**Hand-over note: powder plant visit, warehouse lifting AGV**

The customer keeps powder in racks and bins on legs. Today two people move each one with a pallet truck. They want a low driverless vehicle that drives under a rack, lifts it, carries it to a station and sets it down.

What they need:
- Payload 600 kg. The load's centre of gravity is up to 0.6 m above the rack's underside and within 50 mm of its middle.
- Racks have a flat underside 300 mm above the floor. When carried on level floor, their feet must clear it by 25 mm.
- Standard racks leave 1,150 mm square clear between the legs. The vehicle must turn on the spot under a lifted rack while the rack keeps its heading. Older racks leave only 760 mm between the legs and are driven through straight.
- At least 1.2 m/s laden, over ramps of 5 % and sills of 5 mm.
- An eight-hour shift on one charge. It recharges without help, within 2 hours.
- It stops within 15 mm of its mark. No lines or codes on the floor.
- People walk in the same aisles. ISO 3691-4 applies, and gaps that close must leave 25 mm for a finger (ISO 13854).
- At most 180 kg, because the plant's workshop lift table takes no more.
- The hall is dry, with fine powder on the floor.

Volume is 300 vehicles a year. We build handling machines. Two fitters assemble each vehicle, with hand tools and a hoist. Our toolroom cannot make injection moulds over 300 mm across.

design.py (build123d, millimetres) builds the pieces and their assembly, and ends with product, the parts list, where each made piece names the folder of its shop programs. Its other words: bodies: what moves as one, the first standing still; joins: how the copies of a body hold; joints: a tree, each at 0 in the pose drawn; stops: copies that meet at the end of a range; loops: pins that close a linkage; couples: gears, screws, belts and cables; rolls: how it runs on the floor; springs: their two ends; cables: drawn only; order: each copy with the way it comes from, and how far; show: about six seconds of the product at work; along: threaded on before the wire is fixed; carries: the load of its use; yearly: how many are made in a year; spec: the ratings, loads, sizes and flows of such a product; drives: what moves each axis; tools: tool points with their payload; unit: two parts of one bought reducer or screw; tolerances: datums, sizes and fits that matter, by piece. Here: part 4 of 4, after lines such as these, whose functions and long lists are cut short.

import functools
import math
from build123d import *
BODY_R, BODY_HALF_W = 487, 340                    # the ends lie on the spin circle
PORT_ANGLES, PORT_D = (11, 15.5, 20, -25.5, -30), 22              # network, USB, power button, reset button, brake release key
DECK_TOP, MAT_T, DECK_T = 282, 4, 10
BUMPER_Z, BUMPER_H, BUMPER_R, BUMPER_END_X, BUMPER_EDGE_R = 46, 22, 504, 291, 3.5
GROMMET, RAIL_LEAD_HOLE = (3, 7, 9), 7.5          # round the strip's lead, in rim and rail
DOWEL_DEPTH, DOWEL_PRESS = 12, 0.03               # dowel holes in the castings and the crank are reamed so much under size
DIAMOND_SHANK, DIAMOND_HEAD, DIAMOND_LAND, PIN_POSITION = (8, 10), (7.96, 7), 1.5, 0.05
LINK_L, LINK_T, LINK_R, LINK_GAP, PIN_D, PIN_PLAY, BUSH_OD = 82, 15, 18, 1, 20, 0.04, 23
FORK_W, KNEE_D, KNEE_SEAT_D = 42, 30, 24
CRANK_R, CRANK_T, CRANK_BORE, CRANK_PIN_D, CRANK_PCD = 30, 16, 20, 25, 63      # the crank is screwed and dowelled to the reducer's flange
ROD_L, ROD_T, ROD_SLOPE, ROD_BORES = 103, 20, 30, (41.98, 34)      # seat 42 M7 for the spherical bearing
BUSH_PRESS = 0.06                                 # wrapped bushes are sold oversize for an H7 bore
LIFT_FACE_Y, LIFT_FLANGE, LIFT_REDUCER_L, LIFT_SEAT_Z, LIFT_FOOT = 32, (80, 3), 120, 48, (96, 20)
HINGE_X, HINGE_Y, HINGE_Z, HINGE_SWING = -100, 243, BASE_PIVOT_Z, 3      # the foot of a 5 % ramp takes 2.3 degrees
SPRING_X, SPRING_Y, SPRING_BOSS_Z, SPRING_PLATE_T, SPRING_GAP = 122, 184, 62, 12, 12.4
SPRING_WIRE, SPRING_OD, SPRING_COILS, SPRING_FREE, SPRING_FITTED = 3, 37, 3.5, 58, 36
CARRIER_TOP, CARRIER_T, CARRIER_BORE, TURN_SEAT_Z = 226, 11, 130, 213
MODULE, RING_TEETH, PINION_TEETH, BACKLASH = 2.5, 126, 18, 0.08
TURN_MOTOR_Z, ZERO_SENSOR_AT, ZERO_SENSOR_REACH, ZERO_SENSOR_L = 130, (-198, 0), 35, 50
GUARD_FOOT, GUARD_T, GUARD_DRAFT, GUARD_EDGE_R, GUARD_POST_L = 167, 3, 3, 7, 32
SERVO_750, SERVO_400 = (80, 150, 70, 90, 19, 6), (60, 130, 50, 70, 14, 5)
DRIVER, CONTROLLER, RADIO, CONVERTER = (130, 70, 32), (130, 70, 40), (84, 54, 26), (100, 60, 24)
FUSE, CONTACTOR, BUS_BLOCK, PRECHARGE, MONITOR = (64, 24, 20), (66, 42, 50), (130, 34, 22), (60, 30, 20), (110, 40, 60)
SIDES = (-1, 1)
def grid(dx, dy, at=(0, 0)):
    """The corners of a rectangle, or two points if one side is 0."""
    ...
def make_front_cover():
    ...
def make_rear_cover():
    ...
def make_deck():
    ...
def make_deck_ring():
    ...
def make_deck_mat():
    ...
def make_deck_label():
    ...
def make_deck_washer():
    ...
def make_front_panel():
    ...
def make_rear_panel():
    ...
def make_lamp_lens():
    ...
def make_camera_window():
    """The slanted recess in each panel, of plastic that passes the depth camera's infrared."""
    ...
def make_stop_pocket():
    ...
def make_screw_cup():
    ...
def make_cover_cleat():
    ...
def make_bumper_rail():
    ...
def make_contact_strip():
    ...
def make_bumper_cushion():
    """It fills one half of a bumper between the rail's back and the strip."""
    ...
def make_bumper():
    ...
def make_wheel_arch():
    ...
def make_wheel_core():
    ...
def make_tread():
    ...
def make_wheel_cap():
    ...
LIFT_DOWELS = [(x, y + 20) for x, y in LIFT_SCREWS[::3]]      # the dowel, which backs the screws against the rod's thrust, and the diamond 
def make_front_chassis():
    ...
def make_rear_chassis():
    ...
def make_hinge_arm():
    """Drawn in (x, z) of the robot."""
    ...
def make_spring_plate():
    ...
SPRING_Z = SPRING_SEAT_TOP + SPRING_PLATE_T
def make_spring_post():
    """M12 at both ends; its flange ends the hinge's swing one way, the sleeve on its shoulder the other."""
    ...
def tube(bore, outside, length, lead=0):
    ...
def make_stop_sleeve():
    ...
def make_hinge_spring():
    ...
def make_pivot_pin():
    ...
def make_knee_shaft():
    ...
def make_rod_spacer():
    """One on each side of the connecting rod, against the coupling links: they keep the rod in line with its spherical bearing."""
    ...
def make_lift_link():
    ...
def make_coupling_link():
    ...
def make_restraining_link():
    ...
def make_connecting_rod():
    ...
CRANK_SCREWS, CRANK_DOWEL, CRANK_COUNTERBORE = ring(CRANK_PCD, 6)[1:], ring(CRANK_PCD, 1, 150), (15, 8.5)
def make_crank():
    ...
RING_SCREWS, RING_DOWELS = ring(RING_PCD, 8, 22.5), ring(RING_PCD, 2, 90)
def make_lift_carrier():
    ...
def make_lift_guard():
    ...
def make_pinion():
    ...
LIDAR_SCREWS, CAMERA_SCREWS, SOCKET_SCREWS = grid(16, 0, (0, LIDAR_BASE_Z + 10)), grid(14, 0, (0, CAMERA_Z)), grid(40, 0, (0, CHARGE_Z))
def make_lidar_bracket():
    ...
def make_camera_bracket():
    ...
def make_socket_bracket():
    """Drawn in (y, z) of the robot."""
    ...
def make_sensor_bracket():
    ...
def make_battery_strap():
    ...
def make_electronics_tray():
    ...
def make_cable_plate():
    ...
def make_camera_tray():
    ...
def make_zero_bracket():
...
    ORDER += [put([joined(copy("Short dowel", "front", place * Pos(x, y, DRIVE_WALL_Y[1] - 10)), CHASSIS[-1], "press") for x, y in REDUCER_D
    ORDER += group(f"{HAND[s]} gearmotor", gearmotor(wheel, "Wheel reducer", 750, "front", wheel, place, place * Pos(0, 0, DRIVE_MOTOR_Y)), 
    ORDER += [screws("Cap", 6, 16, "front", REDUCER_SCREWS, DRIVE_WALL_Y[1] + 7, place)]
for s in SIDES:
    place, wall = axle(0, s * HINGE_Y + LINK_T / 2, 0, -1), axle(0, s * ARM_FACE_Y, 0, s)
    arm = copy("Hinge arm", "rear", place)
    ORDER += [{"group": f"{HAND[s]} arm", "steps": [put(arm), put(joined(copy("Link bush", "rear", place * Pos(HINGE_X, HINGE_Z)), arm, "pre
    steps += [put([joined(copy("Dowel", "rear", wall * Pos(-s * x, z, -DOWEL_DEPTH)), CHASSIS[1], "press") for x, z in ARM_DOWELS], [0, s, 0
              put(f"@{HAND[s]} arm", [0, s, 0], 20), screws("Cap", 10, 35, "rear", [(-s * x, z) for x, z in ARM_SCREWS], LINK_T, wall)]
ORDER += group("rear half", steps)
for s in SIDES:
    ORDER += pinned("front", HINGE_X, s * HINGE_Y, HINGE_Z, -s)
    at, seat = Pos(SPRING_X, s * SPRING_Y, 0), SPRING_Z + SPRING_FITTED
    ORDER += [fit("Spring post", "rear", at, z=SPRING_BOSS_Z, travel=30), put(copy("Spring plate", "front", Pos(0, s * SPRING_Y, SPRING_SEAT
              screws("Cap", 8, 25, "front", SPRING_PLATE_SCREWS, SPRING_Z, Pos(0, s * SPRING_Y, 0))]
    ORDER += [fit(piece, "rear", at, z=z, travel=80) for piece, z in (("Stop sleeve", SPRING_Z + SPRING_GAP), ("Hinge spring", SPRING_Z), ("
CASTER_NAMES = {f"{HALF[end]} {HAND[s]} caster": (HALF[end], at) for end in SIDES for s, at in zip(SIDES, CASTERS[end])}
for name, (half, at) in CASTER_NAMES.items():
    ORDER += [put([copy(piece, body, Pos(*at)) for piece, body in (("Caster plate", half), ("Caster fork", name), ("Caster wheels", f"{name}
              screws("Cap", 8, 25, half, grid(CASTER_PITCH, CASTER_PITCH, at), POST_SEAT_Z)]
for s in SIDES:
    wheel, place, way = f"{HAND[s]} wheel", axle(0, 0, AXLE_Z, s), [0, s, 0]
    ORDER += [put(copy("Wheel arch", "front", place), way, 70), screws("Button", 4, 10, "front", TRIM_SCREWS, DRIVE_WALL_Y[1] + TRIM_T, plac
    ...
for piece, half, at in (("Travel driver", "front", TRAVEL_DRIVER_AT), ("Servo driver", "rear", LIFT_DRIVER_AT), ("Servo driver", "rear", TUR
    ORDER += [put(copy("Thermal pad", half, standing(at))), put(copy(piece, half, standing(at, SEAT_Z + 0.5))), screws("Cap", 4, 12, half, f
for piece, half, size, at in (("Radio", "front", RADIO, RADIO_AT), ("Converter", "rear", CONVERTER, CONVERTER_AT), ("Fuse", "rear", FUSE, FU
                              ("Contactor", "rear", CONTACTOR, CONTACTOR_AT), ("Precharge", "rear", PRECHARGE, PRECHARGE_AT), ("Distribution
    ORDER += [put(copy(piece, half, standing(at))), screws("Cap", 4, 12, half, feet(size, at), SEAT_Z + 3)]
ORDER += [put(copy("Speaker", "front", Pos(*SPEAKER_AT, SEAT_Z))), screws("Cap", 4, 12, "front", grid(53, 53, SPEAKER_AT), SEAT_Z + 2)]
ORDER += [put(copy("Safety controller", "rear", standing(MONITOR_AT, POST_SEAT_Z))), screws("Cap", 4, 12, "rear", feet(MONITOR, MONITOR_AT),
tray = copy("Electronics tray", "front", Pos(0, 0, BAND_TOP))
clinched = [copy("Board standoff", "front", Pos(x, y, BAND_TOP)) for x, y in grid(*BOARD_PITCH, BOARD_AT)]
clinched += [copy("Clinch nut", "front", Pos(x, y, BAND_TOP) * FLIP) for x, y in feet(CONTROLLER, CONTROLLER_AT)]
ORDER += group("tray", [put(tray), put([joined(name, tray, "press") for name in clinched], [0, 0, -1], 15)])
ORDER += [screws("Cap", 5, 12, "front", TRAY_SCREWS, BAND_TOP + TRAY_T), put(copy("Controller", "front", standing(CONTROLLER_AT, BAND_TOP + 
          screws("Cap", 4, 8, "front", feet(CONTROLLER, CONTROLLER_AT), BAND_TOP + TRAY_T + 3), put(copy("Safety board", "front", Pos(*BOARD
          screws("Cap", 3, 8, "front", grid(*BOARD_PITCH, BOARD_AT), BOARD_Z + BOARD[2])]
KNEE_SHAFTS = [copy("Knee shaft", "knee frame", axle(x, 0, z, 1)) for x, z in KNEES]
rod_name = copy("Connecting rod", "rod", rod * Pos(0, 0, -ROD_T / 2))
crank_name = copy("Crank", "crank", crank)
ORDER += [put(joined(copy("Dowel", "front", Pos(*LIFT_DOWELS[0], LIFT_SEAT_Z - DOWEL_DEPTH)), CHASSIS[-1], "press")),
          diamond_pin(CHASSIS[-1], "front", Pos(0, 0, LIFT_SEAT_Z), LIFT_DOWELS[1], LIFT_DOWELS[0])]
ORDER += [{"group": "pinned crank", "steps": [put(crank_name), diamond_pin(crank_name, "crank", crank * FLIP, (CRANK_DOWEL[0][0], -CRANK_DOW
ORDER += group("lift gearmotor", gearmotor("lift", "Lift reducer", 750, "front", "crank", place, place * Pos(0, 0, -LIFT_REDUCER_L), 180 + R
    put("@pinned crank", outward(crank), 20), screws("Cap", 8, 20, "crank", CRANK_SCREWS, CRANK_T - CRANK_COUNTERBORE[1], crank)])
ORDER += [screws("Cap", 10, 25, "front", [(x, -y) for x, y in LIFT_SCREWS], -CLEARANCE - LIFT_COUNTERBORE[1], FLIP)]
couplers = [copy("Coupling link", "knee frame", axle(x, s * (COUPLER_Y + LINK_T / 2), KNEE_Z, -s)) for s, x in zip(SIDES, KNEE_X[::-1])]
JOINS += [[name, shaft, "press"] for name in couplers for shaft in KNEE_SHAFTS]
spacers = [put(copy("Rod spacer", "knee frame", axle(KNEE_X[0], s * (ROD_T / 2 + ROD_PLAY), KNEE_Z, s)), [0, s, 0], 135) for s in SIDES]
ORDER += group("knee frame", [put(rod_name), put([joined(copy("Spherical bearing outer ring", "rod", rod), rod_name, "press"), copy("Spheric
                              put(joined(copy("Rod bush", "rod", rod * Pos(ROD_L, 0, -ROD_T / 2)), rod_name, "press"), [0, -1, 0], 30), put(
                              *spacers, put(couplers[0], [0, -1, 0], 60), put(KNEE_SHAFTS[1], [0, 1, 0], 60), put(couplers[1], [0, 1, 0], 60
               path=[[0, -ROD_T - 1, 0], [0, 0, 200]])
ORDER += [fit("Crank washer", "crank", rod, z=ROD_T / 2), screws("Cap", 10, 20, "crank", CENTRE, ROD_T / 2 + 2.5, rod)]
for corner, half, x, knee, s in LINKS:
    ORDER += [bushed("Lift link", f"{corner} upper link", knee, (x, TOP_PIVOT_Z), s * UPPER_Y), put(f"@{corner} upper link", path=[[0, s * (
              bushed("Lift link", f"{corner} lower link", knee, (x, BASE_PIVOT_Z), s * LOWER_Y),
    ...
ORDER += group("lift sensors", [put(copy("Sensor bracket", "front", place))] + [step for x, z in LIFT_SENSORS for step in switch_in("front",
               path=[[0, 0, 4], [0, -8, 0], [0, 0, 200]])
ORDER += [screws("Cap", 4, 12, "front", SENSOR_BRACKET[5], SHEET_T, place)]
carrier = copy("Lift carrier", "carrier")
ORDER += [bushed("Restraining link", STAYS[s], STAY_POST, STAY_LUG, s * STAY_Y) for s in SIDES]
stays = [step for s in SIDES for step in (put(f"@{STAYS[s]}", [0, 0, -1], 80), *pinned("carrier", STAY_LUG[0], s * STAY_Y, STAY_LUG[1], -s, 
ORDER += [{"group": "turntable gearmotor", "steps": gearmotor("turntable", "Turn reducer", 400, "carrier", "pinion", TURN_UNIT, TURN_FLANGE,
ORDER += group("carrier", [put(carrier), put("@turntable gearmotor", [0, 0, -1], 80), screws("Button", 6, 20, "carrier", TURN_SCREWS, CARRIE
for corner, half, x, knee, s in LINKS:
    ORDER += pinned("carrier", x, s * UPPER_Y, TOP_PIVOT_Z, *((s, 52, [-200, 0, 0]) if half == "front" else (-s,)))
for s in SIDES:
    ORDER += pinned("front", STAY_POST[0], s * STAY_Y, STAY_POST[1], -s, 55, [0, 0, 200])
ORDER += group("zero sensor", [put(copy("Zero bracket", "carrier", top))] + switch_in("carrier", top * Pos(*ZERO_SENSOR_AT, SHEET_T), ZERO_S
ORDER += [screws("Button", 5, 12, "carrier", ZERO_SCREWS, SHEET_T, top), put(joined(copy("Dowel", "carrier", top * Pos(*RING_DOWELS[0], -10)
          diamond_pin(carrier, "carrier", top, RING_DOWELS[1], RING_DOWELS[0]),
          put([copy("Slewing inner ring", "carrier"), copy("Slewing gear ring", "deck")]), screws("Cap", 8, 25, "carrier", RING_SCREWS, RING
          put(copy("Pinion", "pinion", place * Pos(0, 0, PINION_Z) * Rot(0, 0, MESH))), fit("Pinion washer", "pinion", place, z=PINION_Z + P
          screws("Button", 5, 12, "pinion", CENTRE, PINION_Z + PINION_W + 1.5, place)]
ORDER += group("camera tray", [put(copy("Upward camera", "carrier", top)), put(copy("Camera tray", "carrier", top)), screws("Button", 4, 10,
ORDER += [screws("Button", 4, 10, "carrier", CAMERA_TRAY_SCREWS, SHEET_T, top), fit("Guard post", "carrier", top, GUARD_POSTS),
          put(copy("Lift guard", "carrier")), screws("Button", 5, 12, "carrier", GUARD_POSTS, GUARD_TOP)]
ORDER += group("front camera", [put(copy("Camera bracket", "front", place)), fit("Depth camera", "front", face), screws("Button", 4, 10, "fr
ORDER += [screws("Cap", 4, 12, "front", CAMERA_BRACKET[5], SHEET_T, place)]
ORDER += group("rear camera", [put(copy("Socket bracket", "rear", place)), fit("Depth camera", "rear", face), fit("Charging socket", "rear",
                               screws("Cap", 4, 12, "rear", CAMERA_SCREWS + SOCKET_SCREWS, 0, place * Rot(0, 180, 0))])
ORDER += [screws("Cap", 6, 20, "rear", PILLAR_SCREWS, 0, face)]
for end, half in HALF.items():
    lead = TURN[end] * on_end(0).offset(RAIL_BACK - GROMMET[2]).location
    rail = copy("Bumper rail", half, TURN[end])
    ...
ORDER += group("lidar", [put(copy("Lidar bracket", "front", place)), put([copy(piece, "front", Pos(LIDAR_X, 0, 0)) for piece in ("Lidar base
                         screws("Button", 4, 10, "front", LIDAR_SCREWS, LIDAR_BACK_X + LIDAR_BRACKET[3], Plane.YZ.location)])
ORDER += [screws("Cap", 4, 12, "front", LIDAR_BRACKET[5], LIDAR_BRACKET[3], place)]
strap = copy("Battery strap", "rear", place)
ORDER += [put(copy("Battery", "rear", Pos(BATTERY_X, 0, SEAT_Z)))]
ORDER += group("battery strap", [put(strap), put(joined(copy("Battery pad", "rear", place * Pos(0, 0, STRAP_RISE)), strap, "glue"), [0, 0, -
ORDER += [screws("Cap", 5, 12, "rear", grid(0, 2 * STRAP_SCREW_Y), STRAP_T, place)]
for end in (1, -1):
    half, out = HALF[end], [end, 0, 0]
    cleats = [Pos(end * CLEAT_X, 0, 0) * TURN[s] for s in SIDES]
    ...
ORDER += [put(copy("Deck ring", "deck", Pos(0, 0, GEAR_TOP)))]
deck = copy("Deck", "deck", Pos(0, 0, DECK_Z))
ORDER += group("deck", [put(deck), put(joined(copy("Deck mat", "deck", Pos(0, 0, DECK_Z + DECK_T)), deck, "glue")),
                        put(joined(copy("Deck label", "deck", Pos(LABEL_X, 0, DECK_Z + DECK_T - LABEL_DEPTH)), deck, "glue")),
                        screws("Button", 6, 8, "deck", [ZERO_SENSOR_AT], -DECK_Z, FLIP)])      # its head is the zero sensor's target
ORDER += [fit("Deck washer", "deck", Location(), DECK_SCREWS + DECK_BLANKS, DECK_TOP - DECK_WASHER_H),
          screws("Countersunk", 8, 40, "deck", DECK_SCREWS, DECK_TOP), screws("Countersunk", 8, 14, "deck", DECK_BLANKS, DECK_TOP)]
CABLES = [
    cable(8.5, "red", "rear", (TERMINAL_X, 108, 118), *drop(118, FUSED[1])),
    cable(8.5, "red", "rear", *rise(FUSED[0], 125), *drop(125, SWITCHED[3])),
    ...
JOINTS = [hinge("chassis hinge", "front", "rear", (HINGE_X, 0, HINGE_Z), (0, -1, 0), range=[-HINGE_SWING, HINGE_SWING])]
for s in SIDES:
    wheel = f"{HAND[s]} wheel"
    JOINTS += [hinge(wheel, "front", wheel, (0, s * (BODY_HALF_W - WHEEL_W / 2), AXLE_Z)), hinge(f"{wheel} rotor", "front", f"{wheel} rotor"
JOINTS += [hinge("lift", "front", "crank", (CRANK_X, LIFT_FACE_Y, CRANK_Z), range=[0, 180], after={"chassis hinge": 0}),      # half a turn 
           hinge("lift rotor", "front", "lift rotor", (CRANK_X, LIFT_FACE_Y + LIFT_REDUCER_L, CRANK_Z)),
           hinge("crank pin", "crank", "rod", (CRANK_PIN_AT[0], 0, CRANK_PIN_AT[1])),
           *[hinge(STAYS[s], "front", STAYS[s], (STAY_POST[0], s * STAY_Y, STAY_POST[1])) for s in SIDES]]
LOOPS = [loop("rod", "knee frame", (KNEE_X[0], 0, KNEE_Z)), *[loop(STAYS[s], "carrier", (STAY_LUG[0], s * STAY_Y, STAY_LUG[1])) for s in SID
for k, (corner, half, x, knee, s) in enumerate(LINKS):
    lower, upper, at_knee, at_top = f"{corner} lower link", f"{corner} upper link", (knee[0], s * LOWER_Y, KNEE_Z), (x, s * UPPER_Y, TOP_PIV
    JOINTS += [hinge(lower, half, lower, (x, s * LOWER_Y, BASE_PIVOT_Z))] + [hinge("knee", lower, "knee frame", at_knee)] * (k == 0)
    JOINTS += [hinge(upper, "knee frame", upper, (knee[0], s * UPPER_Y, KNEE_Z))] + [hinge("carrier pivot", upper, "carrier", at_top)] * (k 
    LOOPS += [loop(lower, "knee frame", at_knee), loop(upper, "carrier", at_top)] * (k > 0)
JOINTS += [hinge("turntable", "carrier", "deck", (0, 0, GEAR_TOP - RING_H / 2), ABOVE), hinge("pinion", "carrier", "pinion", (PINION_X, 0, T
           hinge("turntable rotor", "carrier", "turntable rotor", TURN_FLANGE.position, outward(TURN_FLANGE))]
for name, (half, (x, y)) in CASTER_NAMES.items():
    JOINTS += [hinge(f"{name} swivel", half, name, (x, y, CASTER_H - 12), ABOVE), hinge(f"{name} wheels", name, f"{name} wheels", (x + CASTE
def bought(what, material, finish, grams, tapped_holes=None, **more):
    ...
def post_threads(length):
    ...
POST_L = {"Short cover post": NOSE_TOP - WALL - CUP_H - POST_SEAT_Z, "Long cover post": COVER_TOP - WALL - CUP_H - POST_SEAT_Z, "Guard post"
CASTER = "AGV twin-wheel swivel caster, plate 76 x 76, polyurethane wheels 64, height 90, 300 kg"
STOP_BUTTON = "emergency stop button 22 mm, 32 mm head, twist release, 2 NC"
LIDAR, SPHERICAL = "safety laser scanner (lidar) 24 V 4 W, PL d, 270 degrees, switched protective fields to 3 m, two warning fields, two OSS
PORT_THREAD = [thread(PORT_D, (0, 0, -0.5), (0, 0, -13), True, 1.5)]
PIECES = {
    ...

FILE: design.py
    "Caster wheels": bought(CASTER, "polyurethane on steel", "grey plastic", 380),
    "Spherical bearing outer ring": bought(SPHERICAL, "bearing steel", "steel", 55),
    "Spherical bearing inner ring": bought(SPHERICAL, "bearing steel", "steel", 60),
    "Link bush": bought("wrapped composite bush 20 x 23 x 15", "steel with bronze and PTFE lining", "bronze", 11.4),
    "Rod bush": bought("wrapped composite bush 30 x 34 x 20", "steel with bronze and PTFE lining", "bronze", 30),
    "Circlip": bought("shaft circlip DIN 471 20 x 1.2, groove 19 x 1.3", "spring steel", "blackened spring steel", 1.3),
    "Battery": bought("NMC lithium-ion battery pack 48 V 40 Ah, 60 A, 120 A for 10 s, steel case, with BMS protection, thermistor, switched 25 A charge port and fused auxiliary outlet", "steel", "#27436b paint", 15500),
    "Battery pad": bought("self-adhesive EPDM foam strip 30 x 6, 220 long", "foam", "black rubber", 5),
    "Grommet": bought("rubber sleeve grommet 3 x 7 x 9", "rubber", "black rubber", 0.35),
    "Cable tie": bought("nylon tie 4.8 wide, drawn tight round a flat loom", "pa6", "black plastic", 0.9),
    "Travel driver": bought("two-axis servo driver 48 V 2 x 20 A (50 A peak), CAN, quick-stop input, two-channel safe torque off, encoder repeat, brake outputs with release input", "aluminium", "black paint", 480),
    "Servo driver": bought("servo driver 48 V 20 A (50 A peak), CAN, quick-stop input, two-channel safe torque off, brake output", "aluminium", "black paint", 380),
    "Thermal pad": bought("thermal pad 130 x 70 x 0.5", "silicone", "grey rubber", 10),
    "Controller": bought("AGV navigation controller 24 V 25 W", "aluminium", "dark grey paint", 600),
    "Safety controller": bought("safety controller 24 V 4 W, PL e: two-channel stop, edge and OSSD inputs, speed monitor, ramp-monitored safe stop 1, field switching, monitored reset, feedback loop, CAN", "pa6", "yellow plastic", 260),
    "Radio": bought("WiFi and 5G router with Ethernet switch and two antenna sockets, 24 V 6 W", "aluminium", "dark grey paint", 220),
    "Antenna": bought("self-adhesive WiFi and 5G antenna 60 x 20 x 4, with coaxial lead", "ABS", "black plastic", 8),
    "Converter": bought("DC-DC converter 48 V to 24 V 200 W", "aluminium", "aluminium", 300),
    "Fuse": bought("bolt-down fuse 80 A 80 V in holder", "pa6", "black plastic", 70),
    "Contactor": bought("DC contactor 48 V 100 A with mirror contact, coil 24 V 4 W with suppressor", "pa6", "black plastic", 220),
    "Precharge": bought("precharge module 48 V: 22 ohm resistor and relay with 24 V coil", "aluminium", "aluminium", 70),
    "Distribution block": bought("two-pole distribution block 100 A with branch fuses 63 A, 25 A and 15 A", "pa6", "grey plastic", 160),
    "Speaker": bought("voice alarm speaker, 8 ohm, 5 W, frame 66 with four M4 holes", "zinc steel", "zinc steel", 138),
    "Lidar base": bought(LIDAR, "aluminium", "#d3ded9 paint", 200, threads(LIDAR_SCREWS, 4, LIDAR_W / 2, LIDAR_W / 2 - 9, Plane.YZ)),
    "Lidar head": bought(LIDAR, "PC", "#323b3f plastic", 70),
    "Depth camera": bought("depth camera 90 x 25 x 26, USB 5 V 2 W", "aluminium", "dark grey paint", 75, threads(CAMERA_SCREWS, 4, 0, 10)),
    "Upward camera": bought("code-reading camera 24 V 4 W with ring light", "aluminium", "black paint", 160, threads(grid(38, 38), 4, 0, -10)),
    "Charging socket": bought("docking charge socket 58 V 30 A, two poles, with funnel", "pa6", "black plastic", 190, threads(SOCKET_SCREWS, 4, 0, 10)),
    "Display": bought("display module 4 inch, 5 V 1 W", "PC", "black plastic", 110),
    "Light strip": bought("red and green LED strip 24 V 1.5 W, 100 x 14, self-adhesive", "PVC", "white plastic", 6),
    "Contact strip": bought("self-adhesive safety ribbon switch 12 x 3, trips at 5 N, with 8k2 end resistor", "TPE", "black rubber", 40),
    "Proximity switch": bought("inductive proximity switch M12 x 1, 24 V, 4 mm", "brass", "nickel", 25, [thread(12, (0, 0, 0), (0, 0, -40), True, 1)]),
    "Zero switch": bought("inductive proximity switch M12 x 1, 50 long, 24 V, 4 mm", "brass", "nickel", 31, [thread(12, (0, 0, 0), (0, 0, -ZERO_SENSOR_L), True, 1)]),
    "Stop button body": bought(STOP_BUTTON, "pa6", "black plastic", 14, PORT_THREAD),
    "Stop button head": bought(STOP_BUTTON, "pa6", "#c42a50 plastic", 9),
    "Stop button contacts": bought(STOP_BUTTON, "pa6", "grey plastic", 28),
    "Network port": bought("RJ45 panel socket 22 mm", "pa6", "black plastic", 18, PORT_THREAD),
    "USB port": bought("USB A panel socket 22 mm", "pa6", "black plastic", 16, PORT_THREAD),
    "Power button": bought("latching push button 22 mm, 48 V 2 A", "stainless steel", "stainless steel", 30, PORT_THREAD),
    "Reset button": bought("momentary push button 22 mm, 24 V, 1 NO", "pa6", "blue plastic", 18, PORT_THREAD),
    "Brake release switch": bought("key switch 22 mm, 24 V 3 A, changeover", "stainless steel", "stainless steel", 40, PORT_THREAD),
    "Panel nut": bought("panel ring nut M22 x 1.5", "pa6", "grey plastic", 4, [thread(PORT_D, (0, 0, -6), (0, 0, 0), pitch=1.5)]),
    **{name: bought(f"male-female hexagon standoff M5 x {length:.0f} + 10, 10 across flats, steel", "steel", "zinc steel", round(0.67 * length), post_threads(length)) for name, length in POST_L.items()},
    "Spring washer": bought("large washer ISO 7093 M12, 13 x 37 x 3", "steel", "zinc steel", 22),
    "Crank washer": bought("large washer ISO 7093 M10, 10.5 x 30 x 2.5", "steel", "zinc steel", 12),
    "Pinion washer": bought("fender washer M5, 5.3 x 25 x 1.5", "steel", "zinc steel", 5.5),
    "Washer M6": {"bought": "ISO7089 M6"},
    "Locknut": {"bought": "ISO7040 M12"},
    "Switch nut": {"bought": "ISO4035 M12x1"},
    "Board standoff": {"bought": "STANDOFF M3x8"},
    "Clinch nut": {"bought": "CLINCH M4"},
    "Dowel": {"bought": "ISO2338 8x20"},
    "Short dowel": {"bought": "ISO2338 6x16"},
    "Diamond pin": bought("diamond locating pin, hardened and ground: shank 8 m6 x 10, relieved head 7.96 x 7", "steel", "steel", 5.6),
    **{name: {"bought": f"{SCREW_KINDS[kind]} M{d}x{length}", "finish": "zinc steel"} for name, (kind, d, length) in SCREWS.items()},
}
PIECES["Rear chassis"]["threads"] = threads(grid(0, 2 * SPRING_Y, (SPRING_X, 0)), 12, SPRING_BOSS_Z, SPRING_BOSS_Z - 26)
PIN_HOLES = {"Front chassis": (LIFT_DOWELS, LIFT_SEAT_Z - DOWEL_DEPTH / 2), "Lift carrier": (RING_DOWELS, CARRIER_TOP - CARRIER_T / 2), "Crank": (CRANK_DOWEL, CRANK_T / 2)}
TOLERANCES = {name: {"features": [{"at": [x, y, z], "size": "H7", "position": PIN_POSITION} for x, y in points]} for name, (points, z) in PIN_HOLES.items()}


def copies(name, piece):
    return [place * piece for place in PLACES[name]]


if __name__ == "__main__":
    assembly = Compound(children=[
        *copies("Front chassis", make_front_chassis()),  # Front chassis
        *copies("Rear chassis", make_rear_chassis()),  # Rear chassis
        *copies("Front cover", make_front_cover()),  # Front cover
        *copies("Rear cover", make_rear_cover()),  # Rear cover
        *copies("Screw cup", make_screw_cup()),  # Screw cup
        *copies("Lift guard", make_lift_guard()),  # Lift guard
        *copies("Front panel", make_front_panel()),  # Front panel
        *copies("Rear panel", make_rear_panel()),  # Rear panel
        *copies("Wheel arch", make_wheel_arch()),  # Wheel arch
        *copies("Stop pocket", make_stop_pocket()),  # Stop pocket
        *copies("Camera window", make_camera_window()),  # Camera window
        *copies("Lamp lens", make_lamp_lens()),  # Lamp lens
        *copies("Deck label", make_deck_label()),  # Deck label
        *copies("Bumper", make_bumper()),  # Bumper
        *copies("Bumper rail", make_bumper_rail()),  # Bumper rail
        *copies("Bumper cushion", make_bumper_cushion()),  # Bumper cushion
        *copies("Tread", make_tread()),  # Tread
        *copies("Deck mat", make_deck_mat()),  # Deck mat
        *copies("Deck", make_deck()),  # Deck
        *copies("Deck washer", make_deck_washer()),  # Deck washer
        *copies("Deck ring", make_deck_ring()),  # Deck ring
        *copies("Wheel cap", make_wheel_cap()),  # Wheel cap
        *copies("Cover cleat", make_cover_cleat()),  # Cover cleat
        *copies("Wheel core", make_wheel_core()),  # Wheel core
        *copies("Lift carrier", make_lift_carrier()),  # Lift carrier
        *copies("Lift link", make_lift_link()),  # Lift link
        *copies("Coupling link", make_coupling_link()),  # Coupling link
        *copies("Restraining link", make_restraining_link()),  # Restraining link
        *copies("Connecting rod", make_connecting_rod()),  # Connecting rod
        *copies("Rod spacer", make_rod_spacer()),  # Rod spacer
        *copies("Spring plate", make_spring_plate()),  # Spring plate
        *copies("Lidar bracket", make_lidar_bracket()),  # Lidar bracket
        *copies("Socket bracket", make_socket_bracket()),  # Socket bracket
        *copies("Pivot pin", make_pivot_pin()),  # Pivot pin
        *copies("Hinge arm", make_hinge_arm()),  # Hinge arm
        *copies("Knee shaft", make_knee_shaft()),  # Knee shaft
        *copies("Crank", make_crank()),  # Crank
        *copies("Pinion", make_pinion()),  # Pinion
        *copies("Stop sleeve", make_stop_sleeve()),  # Stop sleeve
        *copies("Spring post", make_spring_post()),  # Spring post
        *copies("Hinge spring", make_hinge_spring()),  # Hinge spring
        *copies("Camera bracket", make_camera_bracket()),  # Camera bracket
        *copies("Sensor bracket", make_sensor_bracket()),  # Sensor bracket
        *copies("Electronics tray", make_electronics_tray()),  # Electronics tray
        *copies("Zero bracket", make_zero_bracket()),  # Zero bracket
        *copies("Cable plate", make_cable_plate()),  # Cable plate
        *copies("Camera tray", make_camera_tray()),  # Camera tray
        *copies("Battery strap", make_battery_strap()),  # Battery strap
        *copies("Safety board", make_safety_board()),  # Safety board
        *copies("Servo 750 W stator", servo_stator(*SERVO_750)),  # Servo 750 W stator
        *copies("Servo 750 W rotor", servo_rotor(*SERVO_750)),  # Servo 750 W rotor
        *copies("Servo 750 W brake", servo_brake(*SERVO_750)),  # Servo 750 W brake
        *copies("Servo 750 W encoder", servo_encoder(*SERVO_750)),  # Servo 750 W encoder
        *copies("Servo 400 W stator", servo_stator(*SERVO_400)),  # Servo 400 W stator
        *copies("Servo 400 W rotor", servo_rotor(*SERVO_400)),  # Servo 400 W rotor
        *copies("Servo 400 W brake", servo_brake(*SERVO_400)),  # Servo 400 W brake
        *copies("Servo 400 W encoder", servo_encoder(*SERVO_400)),  # Servo 400 W encoder
        *copies("Wheel reducer", make_wheel_reducer()),  # Wheel reducer
        *copies("Wheel reducer output", make_wheel_reducer_output()),  # Wheel reducer output
        *copies("Wheel reducer sun", reducer_sun(SERVO_750, 75)),  # Wheel reducer sun
        *copies("Lift reducer", make_lift_reducer()),  # Lift reducer
        *copies("Lift reducer output", make_lift_reducer_output()),  # Lift reducer output
        *copies("Lift reducer sun", reducer_sun(SERVO_750, 75)),  # Lift reducer sun
        *copies("Turn reducer", make_turn_reducer()),  # Turn reducer
        *copies("Turn reducer output", make_turn_reducer_output()),  # Turn reducer output
        *copies("Turn reducer sun", reducer_sun(SERVO_400, 37.5)),  # Turn reducer sun
        *copies("Slewing inner ring", make_slewing_inner_ring()),  # Slewing inner ring
        *copies("Slewing gear ring", make_slewing_gear_ring()),  # Slewing gear ring
        *copies("Caster plate", make_caster_plate()),  # Caster plate

        *copies("Caster fork", make_caster_fork()),  # Caster fork
        *copies("Caster wheels", make_caster_wheels()),  # Caster wheels
        *copies("Spherical bearing outer ring", make_bearing_outer_ring()),  # Spherical bearing outer ring
        *copies("Spherical bearing inner ring", make_bearing_inner_ring()),  # Spherical bearing inner ring
        *copies("Link bush", tube(PIN_D, BUSH_OD + BUSH_PRESS, LINK_T, 0.5)),  # Link bush
        *copies("Rod bush", tube(KNEE_D, ROD_BORES[1] + BUSH_PRESS, ROD_T, 0.5)),  # Rod bush
        *copies("Circlip", make_circlip()),  # Circlip
        *copies("Battery", make_battery()),  # Battery
        *copies("Battery pad", make_battery_pad()),  # Battery pad
        *copies("Grommet", tube(*GROMMET)),  # Grommet
        *copies("Cable tie", make_cable_tie()),  # Cable tie
        *copies("Travel driver", unit(DRIVER, 9)),  # Travel driver
        *copies("Servo driver", unit(DRIVER, 5)),  # Servo driver
        *copies("Thermal pad", make_thermal_pad()),  # Thermal pad
        *copies("Controller", unit(CONTROLLER, 12)),  # Controller
        *copies("Radio", unit(RADIO, 6)),  # Radio
        *copies("Antenna", make_antenna()),  # Antenna
        *copies("Safety controller", unit(MONITOR, 10)),  # Safety controller
        *copies("Precharge", unit(PRECHARGE, 2)),  # Precharge
        *copies("Converter", unit(CONVERTER, 2)),  # Converter
        *copies("Fuse", unit(FUSE, 2)),  # Fuse
        *copies("Contactor", unit(CONTACTOR, 4)),  # Contactor
        *copies("Distribution block", unit(BUS_BLOCK, 6)),  # Distribution block
        *copies("Speaker", make_speaker()),  # Speaker
        *copies("Lidar base", make_lidar_base()),  # Lidar base
        *copies("Lidar head", make_lidar_head()),  # Lidar head
        *copies("Depth camera", make_depth_camera()),  # Depth camera
        *copies("Upward camera", make_upward_camera()),  # Upward camera
        *copies("Charging socket", make_charging_socket()),  # Charging socket
        *copies("Display", make_display()),  # Display
        *copies("Light strip", make_light_strip()),  # Light strip
        *copies("Contact strip", make_contact_strip()),  # Contact strip
        *copies("Proximity switch", make_proximity_switch()),  # Proximity switch
        *copies("Zero switch", make_proximity_switch(ZERO_SENSOR_L)),  # Zero switch
        *copies("Stop button body", make_stop_body()),  # Stop button body
        *copies("Stop button head", make_stop_head()),  # Stop button head
        *copies("Stop button contacts", make_stop_contacts()),  # Stop button contacts
        *copies("Network port", panel_port((12, 10))),  # Network port
        *copies("USB port", panel_port((12.5, 5.1))),  # USB port
        *copies("Power button", panel_port()),  # Power button
        *copies("Reset button", panel_port()),  # Reset button
        *copies("Brake release switch", panel_port((2, 8))),  # Brake release switch
        *copies("Panel nut", make_panel_nut()),  # Panel nut
        *copies("Short cover post", cover_post(POST_L["Short cover post"])),  # Short cover post
        *copies("Long cover post", cover_post(POST_L["Long cover post"])),  # Long cover post
        *copies("Guard post", cover_post(GUARD_POST_L)),  # Guard post
        *copies("Spring washer", tube(13, 37, 3)),  # Spring washer
        *copies("Crank washer", tube(10.5, 30, 2.5)),  # Crank washer
        *copies("Pinion washer", tube(5.3, 25, 1.5)),  # Pinion washer
        *copies("Washer M6", tube(6.4, 12, 1.6)),  # Washer M6
        *copies("Locknut", nut(12, 18, 10.8, 3.6)),  # Locknut
        *copies("Switch nut", nut(12, 18, 6)),  # Switch nut
        *copies("Board standoff", tube(3, 4.2, 8)),  # Board standoff
        *copies("Clinch nut", make_clinch_nut()),  # Clinch nut
        *copies("Dowel", dowel(8, 20)),  # Dowel
        *copies("Short dowel", dowel(6, 16)),  # Short dowel
        *copies("Diamond pin", make_diamond_pin()),  # Diamond pin
        *copies("Cap screw M8x25", screw("Cap", 8, 25)),  # Cap screw M8x25
        *copies("Cap screw M6x20", screw("Cap", 6, 20)),  # Cap screw M6x20
        *copies("Cap screw M6x16", screw("Cap", 6, 16)),  # Cap screw M6x16
        *copies("Button screw M4x10", screw("Button", 4, 10)),  # Button screw M4x10
        *copies("Cap screw M8x20", screw("Cap", 8, 20)),  # Cap screw M8x20
        *copies("Countersunk screw M4x12", screw("Countersunk", 4, 12)),  # Countersunk screw M4x12
        *copies("Countersunk screw M3x10", screw("Countersunk", 3, 10)),  # Countersunk screw M3x10
        *copies("Cap screw M4x12", screw("Cap", 4, 12)),  # Cap screw M4x12
        *copies("Cap screw M10x25", screw("Cap", 10, 25)),  # Cap screw M10x25
        *copies("Cap screw M10x35", screw("Cap", 10, 35)),  # Cap screw M10x35
        *copies("Cap screw M10x20", screw("Cap", 10, 20)),  # Cap screw M10x20
        *copies("Cap screw M5x12", screw("Cap", 5, 12)),  # Cap screw M5x12
        *copies("Cap screw M4x8", screw("Cap", 4, 8)),  # Cap screw M4x8
        *copies("Cap screw M3x8", screw("Cap", 3, 8)),  # Cap screw M3x8
        *copies("Cap screw M5x20", screw("Cap", 5, 20)),  # Cap screw M5x20
        *copies("Button screw M6x20", screw("Button", 6, 20)),  # Button screw M6x20
        *copies("Button screw M5x12", screw("Button", 5, 12)),  # Button screw M5x12
        *copies("Button screw M6x8", screw("Button", 6, 8)),  # Button screw M6x8
        *copies("Countersunk screw M8x40", screw("Countersunk", 8, 40)),  # Countersunk screw M8x40
        *copies("Countersunk screw M8x14", screw("Countersunk", 8, 14)),  # Countersunk screw M8x14
    ])

product = {
    "name": "Latent lifting AGV, 600 kg",
    "yearly": 300,
    "pieces": PIECES,
    "bodies": BODIES,
    "joins": JOINS,
    "joints": JOINTS,
    "loops": LOOPS,
    "stops": [{"joint": "chassis hinge", "at": HINGE_SWING, "between": ["Spring post-1", "Spring plate-1"]},
              {"joint": "chassis hinge", "at": -HINGE_SWING, "between": ["Stop sleeve-1", "Spring plate-1"]}],
    "couples": [{"follows": "pinion", "drive": "turntable", "ratio": -RING_TEETH / PINION_TEETH, "between": ["Pinion-1", "Slewing gear ring-1"]}] + [
        {"follows": f"{joint} rotor", "drive": drive, "ratio": ratio, "between": DRIVE_PARTS[joint][1], "unit": True}
        for joint, drive, ratio in (("left wheel", "left wheel", 20), ("right wheel", "right wheel", 20), ("lift", "lift", 200), ("turntable", "pinion", 30))],
    "springs": [{"copy": f"Hinge spring-{k + 1}", "from": ["front", [SPRING_X, s * SPRING_Y, SPRING_Z]], "to": ["rear", [SPRING_X, s * SPRING_Y, SPRING_Z + SPRING_FITTED]]} for k, s in enumerate(SIDES)],
    "drives": [{"joint": joint, "by": DRIVE_PARTS[joint][0], "rated": rated, "peak": peak, "speed": speed, "brake": True}
               for joint, rated, peak, speed in (("left wheel", 45, 110, 900), ("right wheel", 45, 110, 900), ("lift", 300, 600, 90), ("turntable", 210, 420, 85))],
    "tools": [{"on": "Deck-1", "at": [0, 0, DECK_TOP], "payload_kg": 600}],
    "carries": [{"on": ["Deck mat-1"], "newtons": 5890}],
    "rolls": {"along": [-1, 0, 0], "wheels": [["left wheel", "Tread-1"], ["right wheel", "Tread-2"]] + [[f"{name} wheels", f"Caster wheels-{k + 1}"] for k, name in enumerate(CASTER_NAMES)]},
    "tolerances": TOLERANCES,
    "cables": CABLES,
    "order": ORDER,
    "show": [{"move": {"roll": 500}, "seconds": 1.5}, {"light": True, "seconds": 0.3}, {"move": {"lift": 180, "chassis hinge": 0}, "seconds": 2},
             {"move": {"turntable": 180}, "seconds": 2.2}, {"move": {"roll": 0}, "seconds": 1.5}, {"move": {"lift": 0, "chassis hinge": 0}, "seconds": 2}],
    "spec": {"size": [2 * BUMPER_R, 2 * BODY_HALF_W, DECK_TOP], "grams": 150000, "volts": 48, "watts": 170, "run_hours": 8},
}
